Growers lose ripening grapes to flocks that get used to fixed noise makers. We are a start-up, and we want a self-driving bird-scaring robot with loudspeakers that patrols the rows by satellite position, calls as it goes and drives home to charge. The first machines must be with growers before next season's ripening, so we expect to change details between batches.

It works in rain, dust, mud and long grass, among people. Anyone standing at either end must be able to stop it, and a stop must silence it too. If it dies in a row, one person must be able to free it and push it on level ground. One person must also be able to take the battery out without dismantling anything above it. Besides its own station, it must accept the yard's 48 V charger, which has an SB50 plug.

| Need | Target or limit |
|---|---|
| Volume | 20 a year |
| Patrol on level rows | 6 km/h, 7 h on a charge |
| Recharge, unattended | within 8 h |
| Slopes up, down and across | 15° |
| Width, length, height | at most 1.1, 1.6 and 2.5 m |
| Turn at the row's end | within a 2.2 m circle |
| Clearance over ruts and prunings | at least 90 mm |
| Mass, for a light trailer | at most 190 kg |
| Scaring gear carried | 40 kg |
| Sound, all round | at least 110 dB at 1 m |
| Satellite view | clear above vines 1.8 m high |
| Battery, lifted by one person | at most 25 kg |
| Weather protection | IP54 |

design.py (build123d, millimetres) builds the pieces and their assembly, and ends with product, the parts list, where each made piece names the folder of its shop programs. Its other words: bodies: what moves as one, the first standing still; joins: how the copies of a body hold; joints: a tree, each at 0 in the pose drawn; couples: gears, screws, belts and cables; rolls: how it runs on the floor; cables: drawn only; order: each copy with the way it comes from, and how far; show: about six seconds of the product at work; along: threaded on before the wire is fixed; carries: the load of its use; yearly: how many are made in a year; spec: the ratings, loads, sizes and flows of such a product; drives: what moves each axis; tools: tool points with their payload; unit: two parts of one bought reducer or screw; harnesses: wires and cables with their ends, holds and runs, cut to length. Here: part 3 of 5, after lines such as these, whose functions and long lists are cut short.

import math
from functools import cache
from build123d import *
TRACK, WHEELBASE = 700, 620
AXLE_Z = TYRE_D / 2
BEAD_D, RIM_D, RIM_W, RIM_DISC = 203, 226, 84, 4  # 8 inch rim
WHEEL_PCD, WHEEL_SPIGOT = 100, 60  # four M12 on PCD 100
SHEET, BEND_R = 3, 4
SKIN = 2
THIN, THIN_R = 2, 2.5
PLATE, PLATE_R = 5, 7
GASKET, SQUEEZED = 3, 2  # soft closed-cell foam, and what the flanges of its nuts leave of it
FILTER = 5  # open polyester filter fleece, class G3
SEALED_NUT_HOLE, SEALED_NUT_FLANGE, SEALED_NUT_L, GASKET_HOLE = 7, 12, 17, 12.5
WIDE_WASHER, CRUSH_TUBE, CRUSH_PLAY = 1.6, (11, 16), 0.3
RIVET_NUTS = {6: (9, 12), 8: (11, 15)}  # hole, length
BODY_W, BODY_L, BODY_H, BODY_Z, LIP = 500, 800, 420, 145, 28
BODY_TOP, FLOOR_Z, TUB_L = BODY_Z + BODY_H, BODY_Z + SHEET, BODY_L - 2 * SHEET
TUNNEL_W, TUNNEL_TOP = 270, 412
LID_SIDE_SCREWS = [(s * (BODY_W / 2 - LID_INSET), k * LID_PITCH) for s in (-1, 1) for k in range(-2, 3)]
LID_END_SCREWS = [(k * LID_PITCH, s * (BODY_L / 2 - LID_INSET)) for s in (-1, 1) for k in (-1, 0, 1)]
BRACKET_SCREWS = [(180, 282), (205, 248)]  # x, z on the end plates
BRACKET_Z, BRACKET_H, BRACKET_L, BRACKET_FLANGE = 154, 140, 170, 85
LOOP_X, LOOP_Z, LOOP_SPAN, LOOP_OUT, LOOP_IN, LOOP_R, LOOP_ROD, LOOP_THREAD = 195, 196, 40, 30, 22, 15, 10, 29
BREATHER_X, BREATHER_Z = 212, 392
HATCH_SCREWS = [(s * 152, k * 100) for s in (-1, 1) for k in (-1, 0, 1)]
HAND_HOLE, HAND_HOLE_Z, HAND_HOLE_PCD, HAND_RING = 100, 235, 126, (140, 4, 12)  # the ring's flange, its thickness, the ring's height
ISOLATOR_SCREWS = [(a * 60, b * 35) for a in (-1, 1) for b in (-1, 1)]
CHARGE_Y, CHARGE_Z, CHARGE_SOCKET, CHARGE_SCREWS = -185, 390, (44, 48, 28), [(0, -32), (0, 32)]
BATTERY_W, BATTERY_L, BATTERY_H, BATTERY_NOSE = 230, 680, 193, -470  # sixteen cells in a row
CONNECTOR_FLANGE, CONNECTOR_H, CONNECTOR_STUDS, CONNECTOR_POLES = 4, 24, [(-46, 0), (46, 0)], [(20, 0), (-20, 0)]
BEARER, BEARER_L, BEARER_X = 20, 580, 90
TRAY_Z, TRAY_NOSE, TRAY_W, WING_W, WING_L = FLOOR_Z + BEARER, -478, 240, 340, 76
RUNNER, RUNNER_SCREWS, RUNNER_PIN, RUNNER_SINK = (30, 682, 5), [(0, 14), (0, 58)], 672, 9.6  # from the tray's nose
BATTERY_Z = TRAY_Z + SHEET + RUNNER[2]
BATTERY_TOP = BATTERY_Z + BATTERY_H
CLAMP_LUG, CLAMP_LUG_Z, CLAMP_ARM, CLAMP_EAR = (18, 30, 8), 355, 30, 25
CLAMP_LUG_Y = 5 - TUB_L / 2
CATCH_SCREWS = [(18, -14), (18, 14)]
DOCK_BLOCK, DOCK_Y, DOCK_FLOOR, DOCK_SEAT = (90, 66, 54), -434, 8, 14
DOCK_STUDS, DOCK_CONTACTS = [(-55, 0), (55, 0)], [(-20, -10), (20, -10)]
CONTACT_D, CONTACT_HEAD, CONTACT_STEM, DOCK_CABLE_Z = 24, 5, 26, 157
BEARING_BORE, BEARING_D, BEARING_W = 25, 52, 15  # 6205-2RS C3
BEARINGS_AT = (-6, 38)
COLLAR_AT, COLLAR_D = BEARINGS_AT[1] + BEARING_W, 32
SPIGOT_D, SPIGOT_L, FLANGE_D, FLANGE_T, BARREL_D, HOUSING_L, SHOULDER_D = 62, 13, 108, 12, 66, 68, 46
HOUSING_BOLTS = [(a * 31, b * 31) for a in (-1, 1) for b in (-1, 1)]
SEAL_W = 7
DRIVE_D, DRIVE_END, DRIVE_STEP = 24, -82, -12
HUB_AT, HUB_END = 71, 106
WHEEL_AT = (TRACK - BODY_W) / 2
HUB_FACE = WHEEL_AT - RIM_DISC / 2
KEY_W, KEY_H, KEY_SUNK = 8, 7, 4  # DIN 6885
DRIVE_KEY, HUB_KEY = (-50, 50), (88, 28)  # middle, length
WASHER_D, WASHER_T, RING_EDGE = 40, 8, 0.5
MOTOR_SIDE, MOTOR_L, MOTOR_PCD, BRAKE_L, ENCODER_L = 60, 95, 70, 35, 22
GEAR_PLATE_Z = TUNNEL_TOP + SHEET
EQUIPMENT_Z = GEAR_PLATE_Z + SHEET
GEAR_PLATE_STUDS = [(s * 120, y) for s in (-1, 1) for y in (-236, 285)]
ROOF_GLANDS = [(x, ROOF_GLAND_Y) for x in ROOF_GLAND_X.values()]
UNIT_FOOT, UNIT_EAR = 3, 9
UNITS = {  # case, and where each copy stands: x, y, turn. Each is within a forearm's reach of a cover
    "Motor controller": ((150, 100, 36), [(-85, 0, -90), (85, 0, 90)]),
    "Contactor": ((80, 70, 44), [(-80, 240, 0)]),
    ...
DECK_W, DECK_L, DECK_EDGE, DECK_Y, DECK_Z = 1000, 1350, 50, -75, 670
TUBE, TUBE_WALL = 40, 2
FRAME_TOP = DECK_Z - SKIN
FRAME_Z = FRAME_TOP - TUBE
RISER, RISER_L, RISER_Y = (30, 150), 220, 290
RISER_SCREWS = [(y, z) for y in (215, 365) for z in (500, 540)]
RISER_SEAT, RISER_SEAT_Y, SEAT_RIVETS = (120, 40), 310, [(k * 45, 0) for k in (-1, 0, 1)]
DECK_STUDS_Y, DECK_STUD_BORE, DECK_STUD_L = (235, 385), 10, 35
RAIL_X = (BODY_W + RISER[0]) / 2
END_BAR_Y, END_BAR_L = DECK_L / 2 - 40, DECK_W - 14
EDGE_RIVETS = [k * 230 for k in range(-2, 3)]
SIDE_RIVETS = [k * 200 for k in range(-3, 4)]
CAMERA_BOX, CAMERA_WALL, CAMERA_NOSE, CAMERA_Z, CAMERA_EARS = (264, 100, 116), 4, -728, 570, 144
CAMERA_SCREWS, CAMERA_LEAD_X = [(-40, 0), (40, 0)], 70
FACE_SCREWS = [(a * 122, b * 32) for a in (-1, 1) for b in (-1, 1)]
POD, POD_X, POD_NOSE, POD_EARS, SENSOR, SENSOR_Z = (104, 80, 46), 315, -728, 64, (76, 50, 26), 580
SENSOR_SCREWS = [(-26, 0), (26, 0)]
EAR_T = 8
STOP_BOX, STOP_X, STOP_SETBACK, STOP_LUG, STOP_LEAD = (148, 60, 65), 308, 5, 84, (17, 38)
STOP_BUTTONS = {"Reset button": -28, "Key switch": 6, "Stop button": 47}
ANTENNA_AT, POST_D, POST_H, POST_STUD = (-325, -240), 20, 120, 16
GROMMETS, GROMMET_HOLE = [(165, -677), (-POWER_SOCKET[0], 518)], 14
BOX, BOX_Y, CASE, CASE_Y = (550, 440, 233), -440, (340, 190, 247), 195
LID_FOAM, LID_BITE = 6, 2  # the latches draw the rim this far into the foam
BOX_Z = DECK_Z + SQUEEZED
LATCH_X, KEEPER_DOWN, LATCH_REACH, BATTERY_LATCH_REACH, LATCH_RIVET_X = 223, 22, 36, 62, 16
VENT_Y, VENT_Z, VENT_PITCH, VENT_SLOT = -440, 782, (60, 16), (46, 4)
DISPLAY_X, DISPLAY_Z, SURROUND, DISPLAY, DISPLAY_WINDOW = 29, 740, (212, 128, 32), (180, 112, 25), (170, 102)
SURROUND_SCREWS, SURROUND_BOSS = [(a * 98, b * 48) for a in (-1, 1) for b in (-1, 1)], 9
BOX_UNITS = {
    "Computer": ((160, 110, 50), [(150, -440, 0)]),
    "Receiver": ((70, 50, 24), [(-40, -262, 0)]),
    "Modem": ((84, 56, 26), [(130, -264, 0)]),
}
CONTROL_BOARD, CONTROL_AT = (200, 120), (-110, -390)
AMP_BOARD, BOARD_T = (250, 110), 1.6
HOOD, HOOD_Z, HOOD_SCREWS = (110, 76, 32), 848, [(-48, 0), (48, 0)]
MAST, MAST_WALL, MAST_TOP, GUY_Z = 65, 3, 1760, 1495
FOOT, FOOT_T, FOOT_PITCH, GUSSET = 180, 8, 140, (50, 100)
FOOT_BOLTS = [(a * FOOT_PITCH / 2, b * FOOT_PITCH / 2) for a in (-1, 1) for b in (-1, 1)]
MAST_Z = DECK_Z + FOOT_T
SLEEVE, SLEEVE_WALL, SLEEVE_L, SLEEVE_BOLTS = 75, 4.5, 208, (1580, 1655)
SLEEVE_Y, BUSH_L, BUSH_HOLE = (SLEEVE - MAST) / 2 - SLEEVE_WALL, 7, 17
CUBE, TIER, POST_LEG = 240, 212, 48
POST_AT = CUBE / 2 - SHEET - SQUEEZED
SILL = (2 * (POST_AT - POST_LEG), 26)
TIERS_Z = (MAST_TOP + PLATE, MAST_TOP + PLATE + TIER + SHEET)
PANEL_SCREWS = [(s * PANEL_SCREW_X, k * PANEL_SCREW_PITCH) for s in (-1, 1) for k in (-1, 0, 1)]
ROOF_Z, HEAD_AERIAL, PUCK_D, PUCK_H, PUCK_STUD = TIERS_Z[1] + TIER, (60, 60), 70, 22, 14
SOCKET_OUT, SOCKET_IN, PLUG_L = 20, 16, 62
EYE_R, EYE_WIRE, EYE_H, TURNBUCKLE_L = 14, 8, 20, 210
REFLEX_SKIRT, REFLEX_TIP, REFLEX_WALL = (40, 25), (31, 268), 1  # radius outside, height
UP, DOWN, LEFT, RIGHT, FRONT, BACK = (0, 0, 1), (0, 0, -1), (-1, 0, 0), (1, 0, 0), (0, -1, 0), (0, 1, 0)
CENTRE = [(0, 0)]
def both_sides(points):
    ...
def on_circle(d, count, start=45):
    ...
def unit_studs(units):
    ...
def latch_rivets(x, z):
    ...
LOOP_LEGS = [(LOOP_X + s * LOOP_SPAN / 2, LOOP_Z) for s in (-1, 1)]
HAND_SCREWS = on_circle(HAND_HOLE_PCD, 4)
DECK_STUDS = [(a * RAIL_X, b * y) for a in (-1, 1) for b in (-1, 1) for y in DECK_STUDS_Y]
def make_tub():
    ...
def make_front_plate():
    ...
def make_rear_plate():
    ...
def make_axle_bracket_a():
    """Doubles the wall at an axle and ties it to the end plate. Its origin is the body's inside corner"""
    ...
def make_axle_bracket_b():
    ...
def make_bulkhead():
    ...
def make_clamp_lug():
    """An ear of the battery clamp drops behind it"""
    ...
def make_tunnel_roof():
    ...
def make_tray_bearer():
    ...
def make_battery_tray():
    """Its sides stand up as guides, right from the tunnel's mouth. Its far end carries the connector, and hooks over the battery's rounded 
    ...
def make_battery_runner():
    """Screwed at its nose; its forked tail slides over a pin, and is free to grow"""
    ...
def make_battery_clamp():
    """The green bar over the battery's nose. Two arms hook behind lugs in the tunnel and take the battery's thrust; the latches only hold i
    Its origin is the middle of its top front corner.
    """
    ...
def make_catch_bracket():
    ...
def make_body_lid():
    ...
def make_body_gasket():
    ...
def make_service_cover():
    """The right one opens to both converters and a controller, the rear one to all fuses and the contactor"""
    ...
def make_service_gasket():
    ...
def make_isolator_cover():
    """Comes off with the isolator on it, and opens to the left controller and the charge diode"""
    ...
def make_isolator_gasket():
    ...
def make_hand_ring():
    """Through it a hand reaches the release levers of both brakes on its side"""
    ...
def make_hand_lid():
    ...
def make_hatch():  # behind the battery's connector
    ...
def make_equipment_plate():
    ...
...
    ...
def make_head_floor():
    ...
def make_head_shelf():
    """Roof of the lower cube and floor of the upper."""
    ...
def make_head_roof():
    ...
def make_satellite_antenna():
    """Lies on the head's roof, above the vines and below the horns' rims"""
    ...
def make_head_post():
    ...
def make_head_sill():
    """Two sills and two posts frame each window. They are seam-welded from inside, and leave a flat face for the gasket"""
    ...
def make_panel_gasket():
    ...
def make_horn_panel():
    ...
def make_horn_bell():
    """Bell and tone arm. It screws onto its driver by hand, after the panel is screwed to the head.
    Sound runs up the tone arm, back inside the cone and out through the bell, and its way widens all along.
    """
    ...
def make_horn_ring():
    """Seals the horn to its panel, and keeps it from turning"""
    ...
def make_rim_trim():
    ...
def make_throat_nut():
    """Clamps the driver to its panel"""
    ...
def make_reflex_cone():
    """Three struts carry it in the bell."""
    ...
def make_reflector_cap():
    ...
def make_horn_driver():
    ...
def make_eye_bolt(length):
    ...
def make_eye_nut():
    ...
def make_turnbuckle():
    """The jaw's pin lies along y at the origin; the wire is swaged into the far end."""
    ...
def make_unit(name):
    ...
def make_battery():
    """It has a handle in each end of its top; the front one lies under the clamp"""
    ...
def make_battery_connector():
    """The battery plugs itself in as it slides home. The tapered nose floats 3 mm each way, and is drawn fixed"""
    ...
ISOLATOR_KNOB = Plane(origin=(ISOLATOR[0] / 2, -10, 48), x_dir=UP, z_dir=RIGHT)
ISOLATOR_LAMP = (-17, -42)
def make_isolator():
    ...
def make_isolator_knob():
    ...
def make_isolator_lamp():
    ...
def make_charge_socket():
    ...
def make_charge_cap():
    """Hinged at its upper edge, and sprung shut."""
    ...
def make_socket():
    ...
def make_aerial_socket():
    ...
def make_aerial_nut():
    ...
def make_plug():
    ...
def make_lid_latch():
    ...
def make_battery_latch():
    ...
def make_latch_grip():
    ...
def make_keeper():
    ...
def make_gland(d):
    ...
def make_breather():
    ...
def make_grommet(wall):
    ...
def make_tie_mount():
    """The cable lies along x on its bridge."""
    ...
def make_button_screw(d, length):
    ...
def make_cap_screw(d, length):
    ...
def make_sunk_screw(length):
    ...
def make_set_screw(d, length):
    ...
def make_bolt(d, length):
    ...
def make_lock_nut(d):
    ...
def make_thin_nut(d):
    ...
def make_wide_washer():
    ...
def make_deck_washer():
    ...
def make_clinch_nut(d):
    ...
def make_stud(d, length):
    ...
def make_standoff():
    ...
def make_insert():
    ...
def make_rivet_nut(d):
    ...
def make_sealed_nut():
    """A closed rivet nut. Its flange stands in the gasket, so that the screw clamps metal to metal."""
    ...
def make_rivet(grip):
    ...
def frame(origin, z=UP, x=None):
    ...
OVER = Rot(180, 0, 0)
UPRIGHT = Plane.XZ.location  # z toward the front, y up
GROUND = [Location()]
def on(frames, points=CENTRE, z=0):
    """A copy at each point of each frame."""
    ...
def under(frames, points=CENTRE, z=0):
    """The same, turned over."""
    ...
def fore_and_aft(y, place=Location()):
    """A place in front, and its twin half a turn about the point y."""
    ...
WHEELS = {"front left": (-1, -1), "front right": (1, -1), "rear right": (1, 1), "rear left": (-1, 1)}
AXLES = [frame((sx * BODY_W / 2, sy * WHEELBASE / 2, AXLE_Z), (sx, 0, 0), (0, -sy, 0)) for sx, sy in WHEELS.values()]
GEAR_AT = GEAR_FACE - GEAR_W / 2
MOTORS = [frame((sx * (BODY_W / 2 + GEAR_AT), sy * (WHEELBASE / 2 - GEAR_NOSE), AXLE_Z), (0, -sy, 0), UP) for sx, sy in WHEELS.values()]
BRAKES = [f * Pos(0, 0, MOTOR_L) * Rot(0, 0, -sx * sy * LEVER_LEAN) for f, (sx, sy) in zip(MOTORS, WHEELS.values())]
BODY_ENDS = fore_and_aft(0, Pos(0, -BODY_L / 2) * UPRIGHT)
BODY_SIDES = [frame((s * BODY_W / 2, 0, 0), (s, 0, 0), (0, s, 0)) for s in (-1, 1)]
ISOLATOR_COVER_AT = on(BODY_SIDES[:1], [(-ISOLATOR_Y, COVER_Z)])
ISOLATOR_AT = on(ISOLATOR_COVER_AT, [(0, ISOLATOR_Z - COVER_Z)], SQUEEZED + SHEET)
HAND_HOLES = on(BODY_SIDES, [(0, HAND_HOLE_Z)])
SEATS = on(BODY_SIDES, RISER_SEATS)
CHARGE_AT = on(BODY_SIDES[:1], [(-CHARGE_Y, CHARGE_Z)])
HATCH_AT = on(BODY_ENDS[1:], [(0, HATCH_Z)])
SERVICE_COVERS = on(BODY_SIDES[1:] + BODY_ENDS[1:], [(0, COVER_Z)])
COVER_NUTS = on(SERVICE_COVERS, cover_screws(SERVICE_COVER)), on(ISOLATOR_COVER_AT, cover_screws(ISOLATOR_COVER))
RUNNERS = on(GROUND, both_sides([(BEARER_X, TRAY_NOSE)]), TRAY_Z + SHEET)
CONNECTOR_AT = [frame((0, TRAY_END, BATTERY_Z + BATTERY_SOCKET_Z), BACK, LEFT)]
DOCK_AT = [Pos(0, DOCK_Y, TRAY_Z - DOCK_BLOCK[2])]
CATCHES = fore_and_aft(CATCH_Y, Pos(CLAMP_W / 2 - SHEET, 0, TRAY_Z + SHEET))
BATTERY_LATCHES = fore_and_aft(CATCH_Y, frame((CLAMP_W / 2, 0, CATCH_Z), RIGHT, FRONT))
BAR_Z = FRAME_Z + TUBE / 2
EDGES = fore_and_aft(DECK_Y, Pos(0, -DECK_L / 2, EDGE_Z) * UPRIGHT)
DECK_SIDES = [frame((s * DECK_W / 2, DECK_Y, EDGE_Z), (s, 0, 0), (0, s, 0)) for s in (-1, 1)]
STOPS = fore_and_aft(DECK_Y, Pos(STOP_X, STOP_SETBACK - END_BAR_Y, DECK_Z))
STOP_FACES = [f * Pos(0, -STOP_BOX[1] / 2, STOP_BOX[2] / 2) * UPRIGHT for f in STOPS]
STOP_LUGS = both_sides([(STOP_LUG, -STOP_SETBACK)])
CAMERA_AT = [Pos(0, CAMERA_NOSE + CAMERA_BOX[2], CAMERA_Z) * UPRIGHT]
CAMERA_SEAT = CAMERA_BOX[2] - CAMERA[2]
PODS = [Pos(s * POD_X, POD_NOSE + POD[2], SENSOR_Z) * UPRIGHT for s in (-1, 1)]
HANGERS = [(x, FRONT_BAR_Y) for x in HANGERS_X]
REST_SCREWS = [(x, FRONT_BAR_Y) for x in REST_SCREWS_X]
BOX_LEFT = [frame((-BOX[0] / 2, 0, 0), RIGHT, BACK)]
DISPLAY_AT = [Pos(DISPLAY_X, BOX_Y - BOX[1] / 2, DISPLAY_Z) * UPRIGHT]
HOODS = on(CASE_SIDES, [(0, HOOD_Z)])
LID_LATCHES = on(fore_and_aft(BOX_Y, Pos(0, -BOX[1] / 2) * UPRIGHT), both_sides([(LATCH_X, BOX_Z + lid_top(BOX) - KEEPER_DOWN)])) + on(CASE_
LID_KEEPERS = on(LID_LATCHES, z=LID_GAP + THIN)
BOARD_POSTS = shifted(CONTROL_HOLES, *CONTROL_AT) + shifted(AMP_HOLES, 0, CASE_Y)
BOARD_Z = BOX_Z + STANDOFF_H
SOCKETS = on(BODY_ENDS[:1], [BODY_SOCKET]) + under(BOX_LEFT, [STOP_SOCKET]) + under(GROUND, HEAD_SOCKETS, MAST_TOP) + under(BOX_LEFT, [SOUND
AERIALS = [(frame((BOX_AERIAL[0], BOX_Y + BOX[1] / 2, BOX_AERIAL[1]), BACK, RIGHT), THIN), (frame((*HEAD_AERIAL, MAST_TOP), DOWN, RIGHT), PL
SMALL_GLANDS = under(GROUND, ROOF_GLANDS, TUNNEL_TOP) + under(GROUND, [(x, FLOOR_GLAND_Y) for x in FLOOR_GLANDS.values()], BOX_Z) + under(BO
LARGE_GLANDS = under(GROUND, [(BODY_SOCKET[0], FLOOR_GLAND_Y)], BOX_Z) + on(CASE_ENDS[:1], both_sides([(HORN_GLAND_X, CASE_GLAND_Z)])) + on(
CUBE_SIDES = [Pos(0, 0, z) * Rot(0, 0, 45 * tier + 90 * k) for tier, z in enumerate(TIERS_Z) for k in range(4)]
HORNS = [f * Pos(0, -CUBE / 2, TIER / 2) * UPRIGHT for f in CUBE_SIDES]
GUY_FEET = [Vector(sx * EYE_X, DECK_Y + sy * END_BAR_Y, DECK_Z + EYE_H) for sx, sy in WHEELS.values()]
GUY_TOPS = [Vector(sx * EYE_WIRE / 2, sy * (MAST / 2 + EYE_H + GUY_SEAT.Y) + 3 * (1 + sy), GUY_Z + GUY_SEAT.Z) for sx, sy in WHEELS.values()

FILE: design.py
GUY_WAYS = [(top - foot).normalized() for foot, top in zip(GUY_FEET, GUY_TOPS)]
TURNBUCKLES = [frame(foot + way * (EYE_R - EYE_WIRE / 2 - 3), way, Vector(UP).cross(way).cross(way) * way.X) for foot, way in zip(GUY_FEET, GUY_WAYS)]
DECK_EYES = [frame(foot - (0, 0, EYE_H), UP, (way.X, way.Y, 0)) for foot, way in zip(GUY_FEET, GUY_WAYS)]

BAY_TIE_Z, MAST_TIES_Z, AERIAL_TIES_Z = 345, range(900, 1420, 125), range(1500, 800, -200)
TIE_MOUNTS = {  # what it is stuck to, where, its normal, the cable's way
    **{f"{wheel} {lead}": ("Tub-1", (sx * (BODY_W / 2 - SHEET), sy * y, BAY_TIE_Z), (-sx, 0, 0), UP) for wheel, (sx, sy) in WHEELS.items() for lead, y in (("motor", 110), ("encoder", 36))},
    "fused": ("Tub-1", (SHEET - BODY_W / 2, 175, 510), RIGHT, BACK),
    "switched": ("Tub-1", (SHEET - BODY_W / 2, 150, 470), RIGHT, BACK),
    "dock floor": ("Tub-1", (0, 260, FLOOR_Z), UP, BACK),
    "charge": ("Bulkhead-2", (-TUNNEL_W / 2 - THIN, -20, 385), LEFT, BACK),
    "logic": ("Equipment plate-1", (16, 20, EQUIPMENT_Z), UP, BACK),
    "gauge": ("Equipment plate-1", (123, 255, EQUIPMENT_Z), UP, BACK),
    "edge 1": ("Deck-1", (-100, -310, FRAME_TOP), DOWN, BACK),
    "edge 2": ("Mast bar-1", (-140, -FOOT_PITCH / 2, FRAME_Z), DOWN, BACK),
    "edge 3": ("Mast bar-2", (-140, FOOT_PITCH / 2, FRAME_Z), DOWN, BACK),
    "edge 4": ("Deck-1", (40, 380, FRAME_TOP), DOWN, (1, 1, 0)),
    "sensor": ("Deck rail-2", (RAIL_X, -560, FRAME_Z), DOWN, RIGHT),
    "stop 1": ("Deck-1", (-440, -310, DECK_Z), UP, BACK),
    "stop 2": ("Deck-1", (-290, 20, DECK_Z), UP, (1, 3, 0)),
    "stop 3": ("Deck-1", (-195, 350, DECK_Z), UP, (1, 3, 0)),
    "sound 1": ("Deck-1", (-330, -160, DECK_Z), UP, (1, 2, 0)),
    "aerial roof": ("Head roof-1", (85, 0, ROOF_Z), DOWN, RIGHT),
    **{f"aerial {z}": ("Mast-1", (MAST / 2, 15, z), RIGHT, UP) for z in AERIAL_TIES_Z},
    **{f"mast {z}": ("Mast-1", (0, -MAST / 2, z), FRONT, UP) for z in MAST_TIES_Z},
}


def unit_places(units, z):
    return {name: [Pos(x, y, z) * Rot(0, 0, turn) for x, y, turn in places] for name, (_, places) in units.items()}


def key_seat(d, key):
    return [f * frame((d / 2 - KEY_SUNK, 0, key[0]), RIGHT, UP) for f in AXLES]


PLACES = {
    "Tub": [Pos(0, 0, BODY_Z)],
    "Front plate": [Pos(0, -BODY_L / 2, BODY_Z)],
    "Rear plate": [Pos(0, BODY_L / 2, BODY_Z) * Rot(0, 0, 180)],
    "Bulkhead": fore_and_aft(0, frame((TUNNEL_W / 2, 0, (TUNNEL_TOP + FLOOR_Z) / 2), RIGHT, BACK)),
    "Tunnel roof": [Pos(0, 0, TUNNEL_TOP)],
    "Clamp lug": [frame((x, CLAMP_LUG_Y, CLAMP_LUG_Z), RIGHT, BACK) for x in (TUNNEL_W / 2 - CLAMP_LUG[2], -TUNNEL_W / 2)],
    "Tray bearer": [frame((s * BEARER_X, -TUB_L / 2, FLOOR_Z + BEARER / 2), BACK, RIGHT) for s in (-1, 1)],
    "Battery tray": [Pos(0, TRAY_NOSE, TRAY_Z)],
    "Battery runner": RUNNERS,
    "Axle bracket A": fore_and_aft(0, Pos(SHEET - BODY_W / 2, -TUB_L / 2, BRACKET_Z)),
    "Axle bracket B": fore_and_aft(0, Pos(BODY_W / 2 - SHEET, -TUB_L / 2, BRACKET_Z)),
    "Bracket screw": on(BODY_ENDS, both_sides(BRACKET_SCREWS)),
    "Bracket nut": under(BODY_ENDS, both_sides(BRACKET_SCREWS), -SHEET - PLATE),
    "Tie down loop": on(BODY_ENDS, both_sides([(LOOP_X, LOOP_Z)])),
    "Loop nut": on(BODY_ENDS, both_sides(LOOP_LEGS)),
    "Loop lock nut": under(BODY_ENDS, both_sides(LOOP_LEGS), -SHEET - PLATE),
    "Breather": on(BODY_ENDS[:1], both_sides([(BREATHER_X, BREATHER_Z)])),
    "Hand ring": HAND_HOLES,
    "Hand lid": HAND_HOLES,
    "Breather nut": under(BODY_ENDS[:1], both_sides([(BREATHER_X, BREATHER_Z)]), -SHEET),
    "Body gasket": [Pos(0, 0, BODY_TOP)],
    "Service gasket": SERVICE_COVERS,
    "Isolator gasket": ISOLATOR_COVER_AT,
    "Body lid": [Pos(0, 0, BODY_TOP + SQUEEZED)],
    "Service cover": on(SERVICE_COVERS, z=SQUEEZED),
    "Isolator cover": on(ISOLATOR_COVER_AT, z=SQUEEZED),
    "Lid screw": on(GROUND, LID_SIDE_SCREWS + LID_END_SCREWS, BODY_TOP + SQUEEZED + THIN),
    "Cover screw": on(COVER_NUTS[0], z=SQUEEZED + THIN) + on(COVER_NUTS[1], z=SQUEEZED + SHEET),
    "Lid nut": on(GROUND, LID_SIDE_SCREWS + LID_END_SCREWS, BODY_TOP),
    "Cover nut": COVER_NUTS[0] + COVER_NUTS[1],
    "Hatch": HATCH_AT,
    "Hatch screw": on(HATCH_AT, HATCH_SCREWS, THIN),
    "Hatch nut": under(HATCH_AT, HATCH_SCREWS, -SHEET),
    "Battery": [Pos(0, BATTERY_NOSE, BATTERY_Z)],
    "Battery connector": CONNECTOR_AT,
    "Battery clamp": [Pos(0, BATTERY_NOSE - SHEET, BATTERY_TOP + SHEET)],
    "Catch bracket": CATCHES,
    "Catch bolt": under(CATCHES, CATCH_SCREWS, -SHEET),
    "Runner screw": on(RUNNERS, RUNNER_SCREWS, RUNNER[2] - (RUNNER_SINK - 9) / 2),
    "Catch nut": on(CATCHES, CATCH_SCREWS, SHEET),
    "Battery latch": BATTERY_LATCHES,
    "Latch grip": BATTERY_LATCHES,
    "Battery keeper": BATTERY_LATCHES,
    "Clamp rivet": on(BATTERY_LATCHES, latch_rivets(0, 0) + latch_rivets(0, -BATTERY_LATCH_REACH), 2),
    "Sill grommet": on(BODY_ENDS[:1], [(0, DOCK_CABLE_Z)]),
    "Dock block": DOCK_AT,
    "Dock contact": on(DOCK_AT, DOCK_CONTACTS),
    "Contact washer": on(DOCK_AT, DOCK_CONTACTS, DOCK_SEAT),
    "Contact nut": on(DOCK_AT, DOCK_CONTACTS, DOCK_SEAT + WIDE_WASHER) + on(DOCK_AT, DOCK_CONTACTS, DOCK_SEAT + WIDE_WASHER + 4.5),
    "Dock stud": under(DOCK_AT, DOCK_STUDS, DOCK_BLOCK[2] + SHEET),
    "Connector stud": on(CONNECTOR_AT, CONNECTOR_STUDS, -SHEET),
    "Runner pin": on(RUNNERS, [(0, RUNNER_PIN)], -SHEET),
    "Dock nut": under(DOCK_AT, DOCK_STUDS, DOCK_BLOCK[2] - 5),
    "Connector nut": on(CONNECTOR_AT, CONNECTOR_STUDS, CONNECTOR_FLANGE),
    "Runner nut": under(RUNNERS, RUNNER_SCREWS, -SHEET),
    "Isolator": ISOLATOR_AT,
    "Isolator knob": [ISOLATOR_AT[0] * ISOLATOR_KNOB.location],
    "Isolator lamp": on([ISOLATOR_AT[0] * ISOLATOR_KNOB.location], [ISOLATOR_LAMP]),
    "Isolator screw": under(ISOLATOR_AT, ISOLATOR_SCREWS, -SHEET),
    "Charge socket": CHARGE_AT,
    "Charge cap": on(CHARGE_AT, z=CHARGE_SOCKET[2]),
    "Charge screw": on(CHARGE_AT, CHARGE_SCREWS, 3),
    "Ring screw": on(HAND_HOLES, HAND_SCREWS, HAND_RING[1]),
    "Charge nut": under(CHARGE_AT, CHARGE_SCREWS, -SHEET),
    "Ring nut": under(HAND_HOLES, HAND_SCREWS, -SHEET),
    "Equipment plate": [Pos(0, 0, GEAR_PLATE_Z)],
    "Plate stud": on(GROUND, GEAR_PLATE_STUDS, TUNNEL_TOP),
    "Plate nut": on(GROUND, GEAR_PLATE_STUDS, EQUIPMENT_Z),
    **unit_places(UNITS, EQUIPMENT_Z),
    "Equipment stud": on(GROUND, unit_studs(UNITS), GEAR_PLATE_Z),
    "Equipment nut": on(GROUND, unit_studs(UNITS), EQUIPMENT_Z + UNIT_FOOT),
    "Bearing housing": AXLES,
    "Housing screw": on(AXLES, HOUSING_BOLTS, FLANGE_T),
    "Bearing outer ring": [f * Pos(0, 0, z) for f in AXLES for z in BEARINGS_AT],
    "Bearing inner ring": [f * Pos(0, 0, z) for f in AXLES for z in BEARINGS_AT],
    "Outer spacer": on(AXLES, z=BEARINGS_AT[0] + BEARING_W),
    "Inner spacer": on(AXLES, z=BEARINGS_AT[0] + BEARING_W),
    "Bore circlip": on(AXLES, z=COLLAR_AT),
    "Shaft circlip": under(AXLES, z=BEARINGS_AT[0]),
    "Shaft seal": on(AXLES, z=HOUSING_L - SEAL_W - 1),
    "Axle": AXLES,
    "Drive key": key_seat(DRIVE_D, DRIVE_KEY),
    "Hub key": key_seat(BEARING_BORE, HUB_KEY),
    "Hub": AXLES,
    "Hub washer": on(AXLES, z=HUB_END),
    "Drive cradle": [frame((sx * (BODY_W / 2 + GEAR_AT), sy * WHEELBASE / 2, FLOOR_Z), UP, (0, -sy, 0)) for sx, sy in WHEELS.values()],
    "Hub bolt": on(AXLES, z=HUB_END + WASHER_T),
    "Rim": on(AXLES, z=WHEEL_AT),
    "Valve": [f * VALVE_SEAT.location for f in on(AXLES, z=WHEEL_AT)],
    "Tyre": [frame((sx * TRACK / 2, sy * WHEELBASE / 2, AXLE_Z), LEFT, FRONT) for sx, sy in WHEELS.values()],
    "Wheel bolt": on(AXLES, on_circle(WHEEL_PCD, 4), HUB_FACE + RIM_DISC),
    "Gearbox": on(AXLES, z=GEAR_AT),
    "Gearbox output": on(AXLES, z=GEAR_AT),
    "Gearbox input": MOTORS,
    "Motor": MOTORS,
    "Motor rotor": MOTORS,
    "Motor brake": BRAKES,
    "Brake lever": BRAKES,
    "Motor encoder": on(MOTORS, z=MOTOR_L + BRAKE_L),
    "Motor screw": on(MOTORS, on_circle(MOTOR_PCD, 4), 7),
    "Deck": [Pos(0, DECK_Y, DECK_Z)],
    "Deck rail": [frame((s * RAIL_X, DECK_Y, BAR_Z), UP, BACK) for s in (-1, 1)],
    "Front bar": [Pos(0, FRONT_BAR_Y, BAR_Z)],
    "Rear bar": [Pos(0, DECK_Y + END_BAR_Y, BAR_Z) * Rot(0, 0, 180)],
    "Bar spacer": under(DECK_EYES, z=-SKIN - TUBE_WALL),
    "Mast bar": fore_and_aft(0, Pos(0, -FOOT_PITCH / 2, BAR_Z)),
    "Riser A": fore_and_aft(0, Pos(RAIL_X, RISER_Y, RISER_Z)),
    "Riser B": fore_and_aft(0, Pos(-RAIL_X, RISER_Y, RISER_Z)),
    "Riser seat": SEATS,
    "Riser screw": on(BODY_SIDES, both_sides(RISER_SCREWS), SHEET + WIDE_WASHER),
    "Riser washer": on(BODY_SIDES, both_sides(RISER_SCREWS), SHEET),
    "Deck stud": under(GROUND, DECK_STUDS, FRAME_Z + RIVET_NUTS[8][1] + 2 - DECK_STUD_L),
    "Deck washer": under(GROUND, DECK_STUDS, FRAME_Z - SHEET),
    "Deck nut": under(GROUND, DECK_STUDS, FRAME_Z - SHEET - WIDE_WASHER),
    "Riser nut": under(BODY_SIDES, both_sides(RISER_SCREWS), -SHEET),
    "Rivet nut": under(GROUND, HANGERS, FRAME_Z) + on(GROUND, REST_SCREWS, FRAME_TOP) + on(STOPS, STOP_LUGS, -SKIN),
    "Rail nut": under(GROUND, DECK_STUDS, FRAME_Z),
    "Hanger screw": under(GROUND, HANGERS, FRAME_Z - EAR_T - WIDE_WASHER),
    "Hanger washer": under(GROUND, HANGERS, FRAME_Z - EAR_T),
    "Camera housing": CAMERA_AT,
    "Camera": on(CAMERA_AT, z=CAMERA_SEAT),
    "Camera gland": under(CAMERA_AT, [(CAMERA_LEAD_X, 0)]),
    "Camera gland nut": on(CAMERA_AT, [(CAMERA_LEAD_X, 0)], THIN),
    "Camera screw": under(CAMERA_AT, CAMERA_SCREWS, CAMERA_SEAT - 6),
    "Camera face": on(CAMERA_AT, z=CAMERA_BOX[2]),
    "Face insert": on(CAMERA_AT, FACE_SCREWS, CAMERA_BOX[2]),
    "Face screw": on(CAMERA_AT, FACE_SCREWS, CAMERA_BOX[2] + CAMERA_WALL),
    "Sensor pod": PODS,
    "Range sensor": on(PODS, z=POD[2] - SENSOR[2]),
    "Transducer": on(PODS, z=POD[2] - 8),
    "Sensor insert": on(PODS, SENSOR_SCREWS, POD[2] - SENSOR[2]),
    "Sensor screw": on(PODS, SENSOR_SCREWS, POD[2]),
    "Edge rail": EDGES,
    "Side rail": DECK_SIDES,
    "Edge rivet": on(EDGES, [(x, 0) for x in EDGE_RIVETS], 2) + on(DECK_SIDES, [(y, 0) for y in SIDE_RIVETS], 2),
    "Seat rivet": on(SEATS, SEAT_RIVETS, PLATE),
    "Safety edge": EDGES,
    "Side edge": DECK_SIDES,
    "Front stop station": STOPS[:1],
    "Rear stop station": STOPS[1:],
    **{name: on(STOP_FACES, [(x, 0)]) for name, x in STOP_BUTTONS.items()},
    "Cable boot": [f * frame((-STOP_BOX[0] / 2, *STOP_LEAD), LEFT) for f in STOPS],
    "Station screw": on(STOPS, STOP_LUGS, 4),
    "Antenna post": on(GROUND, [ANTENNA_AT], DECK_Z),
    "Post pad": on(GROUND, [ANTENNA_AT], FRAME_TOP - PLATE),
    "Post screw": under(GROUND, [ANTENNA_AT], FRAME_TOP - PLATE),
    "Antenna": on(GROUND, [ANTENNA_AT], DECK_Z + POST_H),
    "Grommet": on(GROUND, GROMMETS, DECK_Z),
    "Mounting pad": on(GROUND, DECK_FEET, DECK_Z),
    "Mounting screw": on(GROUND, DECK_FEET, BOX_Z + THIN),
    "Mounting nut": on(GROUND, DECK_FEET, DECK_Z),
    "Box shell": [Pos(0, BOX_Y, BOX_Z)],
    "Box left wall": on(BOX_LEFT, [(BOX_Y, BOX_Z)]),
    "Box right wall": on(BOX_LEFT, [(BOX_Y, BOX_Z)], BOX[0] - THIN),
    "Vent filter": on(BOX_LEFT, [(VENT_Y, VENT_Z)], THIN),
    "Box lid": [Pos(0, BOX_Y, BOX_Z + lid_top(BOX))],

    "Box gasket": [Pos(0, BOX_Y, BOX_Z + BOX[2] - LID_BITE)],
    "Lid latch": LID_LATCHES,
    "Latch rivet": on(LID_LATCHES, latch_rivets(0, -LATCH_REACH), 2),
    "Lid keeper": LID_KEEPERS,
    "Keeper rivet": on(LID_KEEPERS, latch_rivets(0, 0), 2),
    "Display surround": DISPLAY_AT,
    "Display gasket": DISPLAY_AT,
    "Display seal": on(DISPLAY_AT, z=SQUEEZED + DISPLAY[2]),
    "Display": on(DISPLAY_AT, z=SQUEEZED),
    "Display insert": under(DISPLAY_AT, SURROUND_SCREWS),
    "Display screw": under(DISPLAY_AT, SURROUND_SCREWS, -THIN),
    "Display rest": [Pos(DISPLAY_X, REST_Y + THIN, DECK_Z)],
    "Rest screw": on(GROUND, REST_SCREWS, DECK_Z + THIN),
    **unit_places(BOX_UNITS, BOX_Z + THIN),
    "Box stud": on(GROUND, unit_studs(BOX_UNITS), BOX_Z),
    "Box nut": on(GROUND, unit_studs(BOX_UNITS), BOX_Z + THIN + UNIT_FOOT),
    "Control board": [Pos(*CONTROL_AT, BOARD_Z)],
    "Amplifier board": [Pos(0, CASE_Y, BOARD_Z)],
    "Standoff": on(GROUND, BOARD_POSTS, BOX_Z),
    "Board screw": on(GROUND, BOARD_POSTS, BOARD_Z + BOARD_T),
    "Case shell": [Pos(0, CASE_Y, BOX_Z)],
    "Case front wall": [Pos(0, CASE_Y - CASE[1] / 2 + THIN, BOX_Z) * UPRIGHT],
    "Case rear wall": [Pos(0, CASE_Y + CASE[1] / 2, BOX_Z) * UPRIGHT],
    "Case lid": [Pos(0, CASE_Y, BOX_Z + lid_top(CASE))],
    "Case gasket": [Pos(0, CASE_Y, BOX_Z + CASE[2] - LID_BITE)],
    "Vent hood": HOODS,
    "Case filter": on(HOODS, z=-THIN - FILTER),
    "Hood insert": under(HOODS, HOOD_SCREWS),
    "Hood screw": under(HOODS, HOOD_SCREWS, -THIN),
    "Panel socket": SOCKETS[:5],
    "Power socket": SOCKETS[5:],
    "Aerial socket": [f * Pos(0, 0, -wall) for f, wall in AERIALS],
    "Aerial nut": [f for f, _ in AERIALS],
    "Socket nut": [f * Pos(0, 0, -wall) * OVER for f, wall in zip(SOCKETS, (SHEET, THIN, PLATE, PLATE, THIN, SHEET))],
    "Antenna nut": under(GROUND, z=ROOF_Z),
    "Cable plug": on(SOCKETS[:4], z=SOCKET_OUT),
    "Sound plug": on(SOCKETS[4:5], z=SOCKET_OUT),
    "Power plug": on(SOCKETS[5:], z=SOCKET_OUT),
    "Small gland": SMALL_GLANDS,
    "Small gland nut": under(SMALL_GLANDS[: len(ROOF_GLANDS)], z=-SHEET) + under(SMALL_GLANDS[len(ROOF_GLANDS) :], z=-THIN),
    "Large gland": LARGE_GLANDS,
    "Large gland nut": under(LARGE_GLANDS, z=-THIN),
    "Tie mount": [frame(*where) for _, *where in TIE_MOUNTS.values()],
    "Mast": [Pos(0, 0, MAST_Z)],
    "Mast spacer": [frame((0, MAST_WALL - MAST / 2, z), BACK) for z in (GUY_Z, *SLEEVE_BOLTS)],
    "Mast foot": [Pos(0, 0, DECK_Z), Pos(0, 0, FRAME_Z - FOOT_T)],
    "Mast gusset": [Rot(0, 0, 90 * k) * Pos(MAST / 2, PLATE / 2, MAST_Z) * UPRIGHT for k in range(4)],
    "Foot bolt": on(GROUND, FOOT_BOLTS, MAST_Z),
    "Foot nut": under(GROUND, FOOT_BOLTS, FRAME_Z - FOOT_T),
    "Deck eye": DECK_EYES,
    "Deck eye nut": under(DECK_EYES, z=-SKIN - TUBE),
    "Turnbuckle": TURNBUCKLES,
    "Jaw screw": [f * frame((0, -10, 0), FRONT) for f in TURNBUCKLES],
    "Mast eye": [frame((0, -MAST / 2, GUY_Z), FRONT, UP)],
    "Eye nut": [frame((0, MAST / 2 + 6, GUY_Z), BACK, UP)],
    "Head sleeve": [Pos(0, SLEEVE_Y, MAST_TOP)],
    "Sleeve bush": [frame((0, MAST / 2, z), BACK) for z in SLEEVE_BOLTS],
    "Head collar": [Pos(0, 0, MAST_TOP)],
    "Sleeve bolt": [frame((0, SLEEVE_Y - SLEEVE / 2, z), FRONT) for z in SLEEVE_BOLTS],
    "Sleeve nut": [frame((0, MAST / 2 + BUSH_L, z), BACK) for z in SLEEVE_BOLTS],
    "Head floor": [Pos(0, 0, MAST_TOP)],
    "Head shelf": [Pos(0, 0, TIERS_Z[0] + TIER)],
    "Head roof": on(CUBE_SIDES[4:5], z=TIER),
    "Satellite antenna": [Pos(0, 0, ROOF_Z + SHEET)],
    "Head post": on(CUBE_SIDES, [(-POST_AT, -POST_AT)]),
    "Head sill": on(HORNS, [(0, s * (TIER - SILL[1]) / 2) for s in (-1, 1)], -2 * SHEET - SQUEEZED),
    "Horn panel": HORNS,
    "Panel gasket": on(HORNS, z=-SHEET - SQUEEZED),
    "Horn ring": HORNS,
    "Panel screw": on(HORNS, PANEL_SCREWS),
    "Panel nut": on(HORNS, PANEL_SCREWS, -SHEET - SQUEEZED),
    "Horn driver": on(HORNS, z=-SHEET),
    "Horn bell": HORNS,
    "Rim trim": HORNS,
    "Throat nut": HORNS,
    "Reflex cone": HORNS,
    "Reflector cap": on(HORNS, z=REFLEX_TIP[1]),
}

if __name__ == "__main__":
    assembly = Compound(children=[
        *[place * make_tub() for place in PLACES["Tub"]],  # Tub
        *[place * make_front_plate() for place in PLACES["Front plate"]],  # Front plate
        *[place * make_rear_plate() for place in PLACES["Rear plate"]],  # Rear plate
        *[place * make_bulkhead() for place in PLACES["Bulkhead"]],  # Bulkhead
        *[place * make_tunnel_roof() for place in PLACES["Tunnel roof"]],  # Tunnel roof
        *[place * make_clamp_lug() for place in PLACES["Clamp lug"]],  # Clamp lug
        *[place * make_battery_tray() for place in PLACES["Battery tray"]],  # Battery tray
        *[place * make_battery_runner() for place in PLACES["Battery runner"]],  # Battery runner
        *[place * make_body_lid() for place in PLACES["Body lid"]],  # Body lid
        *[place * make_service_cover() for place in PLACES["Service cover"]],  # Service cover
        *[place * make_isolator_cover() for place in PLACES["Isolator cover"]],  # Isolator cover
        *[place * make_battery_clamp() for place in PLACES["Battery clamp"]],  # Battery clamp
        *[place * make_tray_bearer() for place in PLACES["Tray bearer"]],  # Tray bearer
        *[place * make_axle_bracket_a() for place in PLACES["Axle bracket A"]],  # Axle bracket A
        *[place * make_axle_bracket_b() for place in PLACES["Axle bracket B"]],  # Axle bracket B
        *[place * make_equipment_plate() for place in PLACES["Equipment plate"]],  # Equipment plate
        *[place * make_hatch() for place in PLACES["Hatch"]],  # Hatch
        *[place * make_catch_bracket() for place in PLACES["Catch bracket"]],  # Catch bracket
        *[place * make_tie_down_loop() for place in PLACES["Tie down loop"]],  # Tie down loop
        *[place * make_body_gasket() for place in PLACES["Body gasket"]],  # Body gasket
        *[place * make_service_gasket() for place in PLACES["Service gasket"]],  # Service gasket
        *[place * make_isolator_gasket() for place in PLACES["Isolator gasket"]],  # Isolator gasket
        *[place * make_box_gasket() for place in PLACES["Box gasket"]],  # Box gasket
        *[place * make_case_gasket() for place in PLACES["Case gasket"]],  # Case gasket
        *[place * make_vent_filter() for place in PLACES["Vent filter"]],  # Vent filter
        *[place * make_mounting_pad() for place in PLACES["Mounting pad"]],  # Mounting pad
        *[place * make_dock_block() for place in PLACES["Dock block"]],  # Dock block
        *[place * make_dock_contact() for place in PLACES["Dock contact"]],  # Dock contact
        *[place * make_wide_washer() for place in PLACES["Contact washer"]],  # Contact washer
        *[place * make_bearing_housing() for place in PLACES["Bearing housing"]],  # Bearing housing
        *[place * make_axle() for place in PLACES["Axle"]],  # Axle
        *[place * make_hub() for place in PLACES["Hub"]],  # Hub
        *[place * make_hub_washer() for place in PLACES["Hub washer"]],  # Hub washer
        *[place * make_drive_cradle() for place in PLACES["Drive cradle"]],  # Drive cradle
        *[place * make_inner_spacer() for place in PLACES["Inner spacer"]],  # Inner spacer
        *[place * make_outer_spacer() for place in PLACES["Outer spacer"]],  # Outer spacer
        *[place * make_bearing_outer() for place in PLACES["Bearing outer ring"]],  # Bearing outer ring
        *[place * make_bearing_inner() for place in PLACES["Bearing inner ring"]],  # Bearing inner ring
        *[place * make_bore_circlip() for place in PLACES["Bore circlip"]],  # Bore circlip
        *[place * make_shaft_circlip() for place in PLACES["Shaft circlip"]],  # Shaft circlip
        *[place * make_shaft_seal() for place in PLACES["Shaft seal"]],  # Shaft seal
        *[place * make_key(DRIVE_KEY[1]) for place in PLACES["Drive key"]],  # Drive key
        *[place * make_key(HUB_KEY[1]) for place in PLACES["Hub key"]],  # Hub key
        *[place * make_tyre() for place in PLACES["Tyre"]],  # Tyre
        *[place * make_rim() for place in PLACES["Rim"]],  # Rim
        *[place * make_valve() for place in PLACES["Valve"]],  # Valve
        *[place * make_gearbox() for place in PLACES["Gearbox"]],  # Gearbox
        *[place * make_gearbox_output() for place in PLACES["Gearbox output"]],  # Gearbox output
        *[place * make_gearbox_input() for place in PLACES["Gearbox input"]],  # Gearbox input
        *[place * make_motor() for place in PLACES["Motor"]],  # Motor
        *[place * make_motor_rotor() for place in PLACES["Motor rotor"]],  # Motor rotor
        *[place * make_motor_brake() for place in PLACES["Motor brake"]],  # Motor brake
        *[place * make_brake_lever() for place in PLACES["Brake lever"]],  # Brake lever
        *[place * make_motor_encoder() for place in PLACES["Motor encoder"]],  # Motor encoder
        *[place * make_battery() for place in PLACES["Battery"]],  # Battery
        *[place * make_battery_connector() for place in PLACES["Battery connector"]],  # Battery connector
        *[place * make_battery_latch() for place in PLACES["Battery latch"]],  # Battery latch
        *[place * make_latch_grip() for place in PLACES["Latch grip"]],  # Latch grip
        *[place * make_keeper() for place in PLACES["Battery keeper"]],  # Battery keeper
        *[place * make_isolator() for place in PLACES["Isolator"]],  # Isolator
        *[place * make_isolator_knob() for place in PLACES["Isolator knob"]],  # Isolator knob
        *[place * make_isolator_lamp() for place in PLACES["Isolator lamp"]],  # Isolator lamp
        *[place * make_charge_socket() for place in PLACES["Charge socket"]],  # Charge socket
        *[place * make_charge_cap() for place in PLACES["Charge cap"]],  # Charge cap
        *[place * make_breather() for place in PLACES["Breather"]],  # Breather
        *[place * make_hand_ring() for place in PLACES["Hand ring"]],  # Hand ring
        *[place * make_hand_lid() for place in PLACES["Hand lid"]],  # Hand lid
        *[place * make_unit("Motor controller") for place in PLACES["Motor controller"]],  # Motor controller
        *[place * make_unit("Contactor") for place in PLACES["Contactor"]],  # Contactor
        *[place * make_unit("Fuse block") for place in PLACES["Fuse block"]],  # Fuse block
        *[place * make_unit("Main fuse") for place in PLACES["Main fuse"]],  # Main fuse
        *[place * make_unit("Minus bar") for place in PLACES["Minus bar"]],  # Minus bar
        *[place * make_unit("Converter") for place in PLACES["Converter"]],  # Converter
        *[place * make_unit("Charge diode") for place in PLACES["Charge diode"]],  # Charge diode
        *[place * make_unit("Computer") for place in PLACES["Computer"]],  # Computer
        *[place * make_unit("Receiver") for place in PLACES["Receiver"]],  # Receiver
        *[place * make_unit("Modem") for place in PLACES["Modem"]],  # Modem
        *[place * make_deck() for place in PLACES["Deck"]],  # Deck
        *[place * make_deck_rail() for place in PLACES["Deck rail"]],  # Deck rail
        *[place * make_front_bar() for place in PLACES["Front bar"]],  # Front bar
        *[place * make_rear_bar() for place in PLACES["Rear bar"]],  # Rear bar
        *[place * make_bar_spacer() for place in PLACES["Bar spacer"]],  # Bar spacer
        *[place * make_mast_bar() for place in PLACES["Mast bar"]],  # Mast bar
        *[place * make_riser_a() for place in PLACES["Riser A"]],  # Riser A
        *[place * make_riser_b() for place in PLACES["Riser B"]],  # Riser B
        *[place * make_riser_seat() for place in PLACES["Riser seat"]],  # Riser seat
        *[place * make_camera_housing() for place in PLACES["Camera housing"]],  # Camera housing
        *[place * make_camera_face() for place in PLACES["Camera face"]],  # Camera face
        *[place * make_sensor_pod() for place in PLACES["Sensor pod"]],  # Sensor pod
        *[place * make_camera() for place in PLACES["Camera"]],  # Camera
        *[place * make_gland(12) for place in PLACES["Camera gland"]],  # Camera gland
        *[place * make_thin_nut(12) for place in PLACES["Camera gland nut"]],  # Camera gland nut
        *[place * make_range_sensor() for place in PLACES["Range sensor"]],  # Range sensor
        *[place * make_transducer() for place in PLACES["Transducer"]],  # Transducer
        *[place * make_edge_rail() for place in PLACES["Edge rail"]],  # Edge rail
        *[place * make_safety_edge() for place in PLACES["Safety edge"]],  # Safety edge
        *[place * make_side_rail() for place in PLACES["Side rail"]],  # Side rail
        *[place * make_side_edge() for place in PLACES["Side edge"]],  # Side edge
        *[place * make_stop_station() for place in PLACES["Front stop station"]],  # Front stop station
        *[place * make_stop_station() for place in PLACES["Rear stop station"]],  # Rear stop station
        *[place * make_stop_button() for place in PLACES["Stop button"]],  # Stop button
        *[place * make_reset_button() for place in PLACES["Reset button"]],  # Reset button
        *[place * make_key_switch() for place in PLACES["Key switch"]],  # Key switch
        *[place * make_cable_boot() for place in PLACES["Cable boot"]],  # Cable boot
        *[place * make_antenna_post() for place in PLACES["Antenna post"]],  # Antenna post
        *[place * make_post_pad() for place in PLACES["Post pad"]],  # Post pad
        *[place * make_antenna() for place in PLACES["Antenna"]],  # Antenna
        *[place * make_box_shell() for place in PLACES["Box shell"]],  # Box shell
        *[place * make_box_left_wall() for place in PLACES["Box left wall"]],  # Box left wall
        *[place * make_box_right_wall() for place in PLACES["Box right wall"]],  # Box right wall
        *[place * make_box_lid() for place in PLACES["Box lid"]],  # Box lid
        *[place * make_display_rest() for place in PLACES["Display rest"]],  # Display rest
        *[place * make_display_surround() for place in PLACES["Display surround"]],  # Display surround
        *[place * make_display_gasket() for place in PLACES["Display gasket"]],  # Display gasket
        *[place * make_display_seal() for place in PLACES["Display seal"]],  # Display seal
        *[place * make_display() for place in PLACES["Display"]],  # Display
        *[place * make_lid_latch() for place in PLACES["Lid latch"]],  # Lid latch
        *[place * make_keeper() for place in PLACES["Lid keeper"]],  # Lid keeper
        *[place * make_control_board() for place in PLACES["Control board"]],  # Control board
        *[place * make_amplifier_board() for place in PLACES["Amplifier board"]],  # Amplifier board
        *[place * make_case_shell() for place in PLACES["Case shell"]],  # Case shell
        *[place * make_case_front_wall() for place in PLACES["Case front wall"]],  # Case front wall
        *[place * make_case_rear_wall() for place in PLACES["Case rear wall"]],  # Case rear wall
        *[place * make_case_lid() for place in PLACES["Case lid"]],  # Case lid
        *[place * make_vent_hood() for place in PLACES["Vent hood"]],  # Vent hood
        *[place * make_case_filter() for place in PLACES["Case filter"]],  # Case filter
        *[place * make_mast() for place in PLACES["Mast"]],  # Mast
        *[place * make_mast_spacer() for place in PLACES["Mast spacer"]],  # Mast spacer
        *[place * make_head_sleeve() for place in PLACES["Head sleeve"]],  # Head sleeve
        *[place * make_sleeve_bush() for place in PLACES["Sleeve bush"]],  # Sleeve bush
        *[place * make_head_collar() for place in PLACES["Head collar"]],  # Head collar
        *[place * make_mast_foot() for place in PLACES["Mast foot"]],  # Mast foot
        *[place * make_mast_gusset() for place in PLACES["Mast gusset"]],  # Mast gusset
        *[place * make_head_floor() for place in PLACES["Head floor"]],  # Head floor
        *[place * make_head_shelf() for place in PLACES["Head shelf"]],  # Head shelf
        *[place * make_head_roof() for place in PLACES["Head roof"]],  # Head roof
        *[place * make_satellite_antenna() for place in PLACES["Satellite antenna"]],  # Satellite antenna
        *[place * make_head_post() for place in PLACES["Head post"]],  # Head post
        *[place * make_head_sill() for place in PLACES["Head sill"]],  # Head sill
        *[place * make_horn_panel() for place in PLACES["Horn panel"]],  # Horn panel
        *[place * make_panel_gasket() for place in PLACES["Panel gasket"]],  # Panel gasket
        *[place * make_horn_ring() for place in PLACES["Horn ring"]],  # Horn ring
        *[place * make_horn_bell() for place in PLACES["Horn bell"]],  # Horn bell
        *[place * make_rim_trim() for place in PLACES["Rim trim"]],  # Rim trim
        *[place * make_throat_nut() for place in PLACES["Throat nut"]],  # Throat nut
        *[place * make_reflex_cone() for place in PLACES["Reflex cone"]],  # Reflex cone
        *[place * make_reflector_cap() for place in PLACES["Reflector cap"]],  # Reflector cap
        *[place * make_horn_driver() for place in PLACES["Horn driver"]],  # Horn driver
        *[place * make_eye_bolt(55) for place in PLACES["Deck eye"]],  # Deck eye
        *[place * make_eye_bolt(75) for place in PLACES["Mast eye"]],  # Mast eye
        *[place * make_eye_nut() for place in PLACES["Eye nut"]],  # Eye nut
        *[place * make_turnbuckle() for place in PLACES["Turnbuckle"]],  # Turnbuckle
        *[place * make_socket() for place in PLACES["Panel socket"]],  # Panel socket
        *[place * make_socket() for place in PLACES["Power socket"]],  # Power socket
        *[place * make_aerial_socket() for place in PLACES["Aerial socket"]],  # Aerial socket
        *[place * make_aerial_nut() for place in PLACES["Aerial nut"]],  # Aerial nut
        *[place * make_plug() for place in PLACES["Cable plug"]],  # Cable plug
        *[place * make_plug() for place in PLACES["Sound plug"]],  # Sound plug
        *[place * make_plug() for place in PLACES["Power plug"]],  # Power plug
        *[place * make_gland(12) for place in PLACES["Small gland"]],  # Small gland
        *[place * make_gland(16) for place in PLACES["Large gland"]],  # Large gland
        *[place * make_thin_nut(12) for place in PLACES["Small gland nut"]],  # Small gland nut
        *[place * make_thin_nut(12) for place in PLACES["Breather nut"]],  # Breather nut
        *[place * make_thin_nut(16) for place in PLACES["Large gland nut"]],  # Large gland nut
        *[place * make_thin_nut(16) for place in PLACES["Socket nut"]],  # Socket nut
        *[place * make_thin_nut(16) for place in PLACES["Antenna nut"]],  # Antenna nut
        *[place * make_grommet(SKIN) for place in PLACES["Grommet"]],  # Grommet
        *[place * make_grommet(SHEET) for place in PLACES["Sill grommet"]],  # Sill grommet
        *[place * make_tie_mount() for place in PLACES["Tie mount"]],  # Tie mount
        *[place * make_button_screw(3, 6) for place in PLACES["Board screw"]],  # Board screw
        *[place * make_button_screw(4, 10) for place in PLACES["Display screw"]],  # Display screw
        *[place * make_button_screw(4, 10) for place in PLACES["Hood screw"]],  # Hood screw
        *[place * make_button_screw(4, 12) for place in PLACES["Face screw"]],  # Face screw
        *[place * make_button_screw(4, 12) for place in PLACES["Charge screw"]],  # Charge screw
        *[place * make_button_screw(4, 12) for place in PLACES["Ring screw"]],  # Ring screw
        *[place * make_cap_screw(4, 12) for place in PLACES["Camera screw"]],  # Camera screw
        *[place * make_button_screw(4, 35) for place in PLACES["Sensor screw"]],  # Sensor screw
        *[place * make_button_screw(5, 16) for place in PLACES["Lid screw"]],  # Lid screw
        *[place * make_button_screw(5, 16) for place in PLACES["Cover screw"]],  # Cover screw
        *[place * make_button_screw(5, 12) for place in PLACES["Hatch screw"]],  # Hatch screw
        *[place * make_button_screw(5, 12) for place in PLACES["Isolator screw"]],  # Isolator screw
        *[place * make_button_screw(5, 16) for place in PLACES["Panel screw"]],  # Panel screw
        *[place * make_cap_screw(5, 16) for place in PLACES["Motor screw"]],  # Motor screw
        *[place * make_button_screw(6, 16) for place in PLACES["Bracket screw"]],  # Bracket screw
        *[place * make_button_screw(5, 16) for place in PLACES["Mounting screw"]],  # Mounting screw
        *[place * make_button_screw(6, 16) for place in PLACES["Station screw"]],  # Station screw
        *[place * make_button_screw(6, 16) for place in PLACES["Rest screw"]],  # Rest screw
        *[place * make_button_screw(6, 20) for place in PLACES["Hanger screw"]],  # Hanger screw
        *[place * make_wide_washer() for place in PLACES["Hanger washer"]],  # Hanger washer
        *[place * make_button_screw(6, 20) for place in PLACES["Jaw screw"]],  # Jaw screw
        *[place * make_cap_screw(6, 16) for place in PLACES["Riser screw"]],  # Riser screw
        *[place * make_wide_washer() for place in PLACES["Riser washer"]],  # Riser washer
        *[place * make_set_screw(8, DECK_STUD_L) for place in PLACES["Deck stud"]],  # Deck stud
        *[place * make_deck_washer() for place in PLACES["Deck washer"]],  # Deck washer
        *[place * make_lock_nut(8) for place in PLACES["Deck nut"]],  # Deck nut
        *[place * make_cap_screw(8, 35) for place in PLACES["Housing screw"]],  # Housing screw
        *[place * make_cap_screw(8, 20) for place in PLACES["Post screw"]],  # Post screw
        *[place * make_bolt(6, 16) for place in PLACES["Catch bolt"]],  # Catch bolt
        *[place * make_sunk_screw(16) for place in PLACES["Runner screw"]],  # Runner screw
        *[place * make_bolt(10, 25) for place in PLACES["Hub bolt"]],  # Hub bolt
        *[place * make_bolt(10, 75) for place in PLACES["Foot bolt"]],  # Foot bolt
        *[place * make_bolt(10, 90) for place in PLACES["Sleeve bolt"]],  # Sleeve bolt
        *[place * make_bolt(12, 16) for place in PLACES["Wheel bolt"]],  # Wheel bolt
        *[place * make_lock_nut(4) for place in PLACES["Equipment nut"]],  # Equipment nut
        *[place * make_lock_nut(4) for place in PLACES["Box nut"]],  # Box nut
        *[place * make_lock_nut(4) for place in PLACES["Dock nut"]],  # Dock nut
        *[place * make_lock_nut(4) for place in PLACES["Connector nut"]],  # Connector nut
        *[place * make_lock_nut(4) for place in PLACES["Runner nut"]],  # Runner nut
        *[place * make_lock_nut(5) for place in PLACES["Plate nut"]],  # Plate nut
        *[place * make_lock_nut(6) for place in PLACES["Bracket nut"]],  # Bracket nut
        *[place * make_lock_nut(6) for place in PLACES["Catch nut"]],  # Catch nut
        *[place * make_lock_nut(8) for place in PLACES["Deck eye nut"]],  # Deck eye nut
        *[place * make_lock_nut(10) for place in PLACES["Foot nut"]],  # Foot nut
        *[place * make_lock_nut(10) for place in PLACES["Sleeve nut"]],  # Sleeve nut
        *[place * make_thin_nut(LOOP_ROD) for place in PLACES["Loop nut"]],  # Loop nut
        *[place * make_lock_nut(LOOP_ROD) for place in PLACES["Loop lock nut"]],  # Loop lock nut
        *[place * make_thin_nut(6) for place in PLACES["Contact nut"]],  # Contact nut
        *[place * make_clinch_nut(4) for place in PLACES["Charge nut"]],  # Charge nut
        *[place * make_clinch_nut(4) for place in PLACES["Ring nut"]],  # Ring nut
        *[place * make_sealed_nut() for place in PLACES["Lid nut"]],  # Lid nut
        *[place * make_sealed_nut() for place in PLACES["Cover nut"]],  # Cover nut
        *[place * make_clinch_nut(5) for place in PLACES["Hatch nut"]],  # Hatch nut
        *[place * make_sealed_nut() for place in PLACES["Panel nut"]],  # Panel nut
        *[place * make_clinch_nut(6) for place in PLACES["Riser nut"]],  # Riser nut
        *[place * make_sealed_nut() for place in PLACES["Mounting nut"]],  # Mounting nut
        *[place * make_stud(4, 12) for place in PLACES["Equipment stud"]],  # Equipment stud
        *[place * make_stud(4, 12) for place in PLACES["Box stud"]],  # Box stud
        *[place * make_stud(4, 16) for place in PLACES["Dock stud"]],  # Dock stud
        *[place * make_stud(4, 16) for place in PLACES["Connector stud"]],  # Connector stud
        *[place * make_stud(4, 6) for place in PLACES["Runner pin"]],  # Runner pin
        *[place * make_stud(5, 16) for place in PLACES["Plate stud"]],  # Plate stud
        *[place * make_standoff() for place in PLACES["Standoff"]],  # Standoff
        *[place * make_insert() for place in PLACES["Face insert"]],  # Face insert
        *[place * make_insert() for place in PLACES["Sensor insert"]],  # Sensor insert
        *[place * make_insert() for place in PLACES["Display insert"]],  # Display insert
        *[place * make_insert() for place in PLACES["Hood insert"]],  # Hood insert
        *[place * make_rivet_nut(6) for place in PLACES["Rivet nut"]],  # Rivet nut
        *[place * make_rivet_nut(8) for place in PLACES["Rail nut"]],  # Rail nut
        *[place * make_rivet(4) for place in PLACES["Latch rivet"]],  # Latch rivet
        *[place * make_rivet(4) for place in PLACES["Keeper rivet"]],  # Keeper rivet
        *[place * make_rivet(4) for place in PLACES["Edge rivet"]],  # Edge rivet
        *[place * make_rivet(PLATE + SHEET) for place in PLACES["Seat rivet"]],  # Seat rivet
        *[place * make_rivet(5) for place in PLACES["Clamp rivet"]],  # Clamp rivet
    ])


# Pieces

ALLOY_SHEET, ALLOY_TUBE, ALLOY_BAR = "aluminium 5052-H32", "aluminium 6063-T6", "aluminium 6061-T6"
GREEN, WHITE, BLACK = "#1f7038 paint", "#e2e3e0 paint", "#1b1e26 paint"
RED_PLASTIC, BLACK_PLASTIC, STAINLESS = "#b81f28 plastic", "#1c1e22 plastic", "stainless steel"
WHEEL = "wheel 4.00-8: tubeless lug tyre on a steel rim, 4 x 100"
GEARBOX = "right-angle planetary gearbox 30:1, 90 N m, keyed hollow output 24"
MOTOR = "brushless motor 48 V 400 W 3000 rpm, 60 flange, with 24 V 1.5 N m spring brake, latching hand release and Hall encoder"
STATION = "control station IP66: emergency stop 2 NC, reset button, key switch"
SONAR = "ultrasonic range sensor 5 V 0.1 W, IP67"
MAIN_SWITCH = "enclosed battery isolator switch 60 V 100 A, IP66"
CHARGE_INLET = "panel charging socket SB50 with two pilot contacts and sprung cap, IP65, blue for 48 V, with leads"
DRAW_LATCH = "over-centre draw latch 160 kg with safety catch and vinyl grip"
HAND_PORT = "screw-in inspection port 100 mm with sealed lid, IP66"
HORN = "weatherproof reflex flare 340 mm for 1 3/8-18 thread"


def made(material, finish):
    return {"material": material, "finish": finish}


def bought(name, finish, material, grams, *threads, **more):
    return {"bought": name, "finish": finish, "material": material, "grams": grams, **({"threads": [t for row in threads for t in row]} if threads else {}), **more}


def standard(name, finish=STAINLESS):
    return {"bought": name, "finish": finish}


def threads(male, d, pitch, z0, z1, points=CENTRE, plane=Plane.XY):
    return [{"male": male, "d": d, "pitch": pitch, "from": list(plane.from_local_coords((*p, z0))), "to": list(plane.from_local_coords((*p, z1)))} for p in points]


SEALED_NUT = bought("closed-end rivet nut M5 with under-head seal", "aluminium", ALLOY_SHEET, 1.5, threads(False, 5, 0.8, -4, 3 - SEALED_NUT_L))
WIDE_M6 = bought("wide washer 6.4 x 18 x 1.6, ISO 7093", STAINLESS, "stainless steel 304", 3)
PIECES = {
    "Tub": made(ALLOY_SHEET, GREEN),
    "Front plate": made(ALLOY_SHEET, GREEN),
    "Rear plate": made(ALLOY_SHEET, GREEN),
    "Bulkhead": made(ALLOY_SHEET, GREEN),
    "Tunnel roof": made(ALLOY_SHEET, GREEN),
    "Clamp lug": made(ALLOY_SHEET, GREEN),
    "Battery tray": made(ALLOY_SHEET, GREEN),
    "Battery runner": made("acetal (POM)", BLACK_PLASTIC),
    "Body lid": made(ALLOY_SHEET, GREEN),
    "Service cover": made(ALLOY_SHEET, GREEN),
    "Isolator cover": made(ALLOY_SHEET, BLACK),
    "Battery clamp": made(ALLOY_SHEET, GREEN),
    "Tray bearer": made(ALLOY_TUBE, GREEN),
    "Axle bracket A": made(ALLOY_SHEET, "aluminium"),
    "Axle bracket B": made(ALLOY_SHEET, "aluminium"),
    "Equipment plate": made(ALLOY_SHEET, "aluminium"),
    "Hatch": made(ALLOY_SHEET, BLACK),
    "Catch bracket": made(ALLOY_SHEET, BLACK),
    "Tie down loop": made("stainless steel 304", STAINLESS),
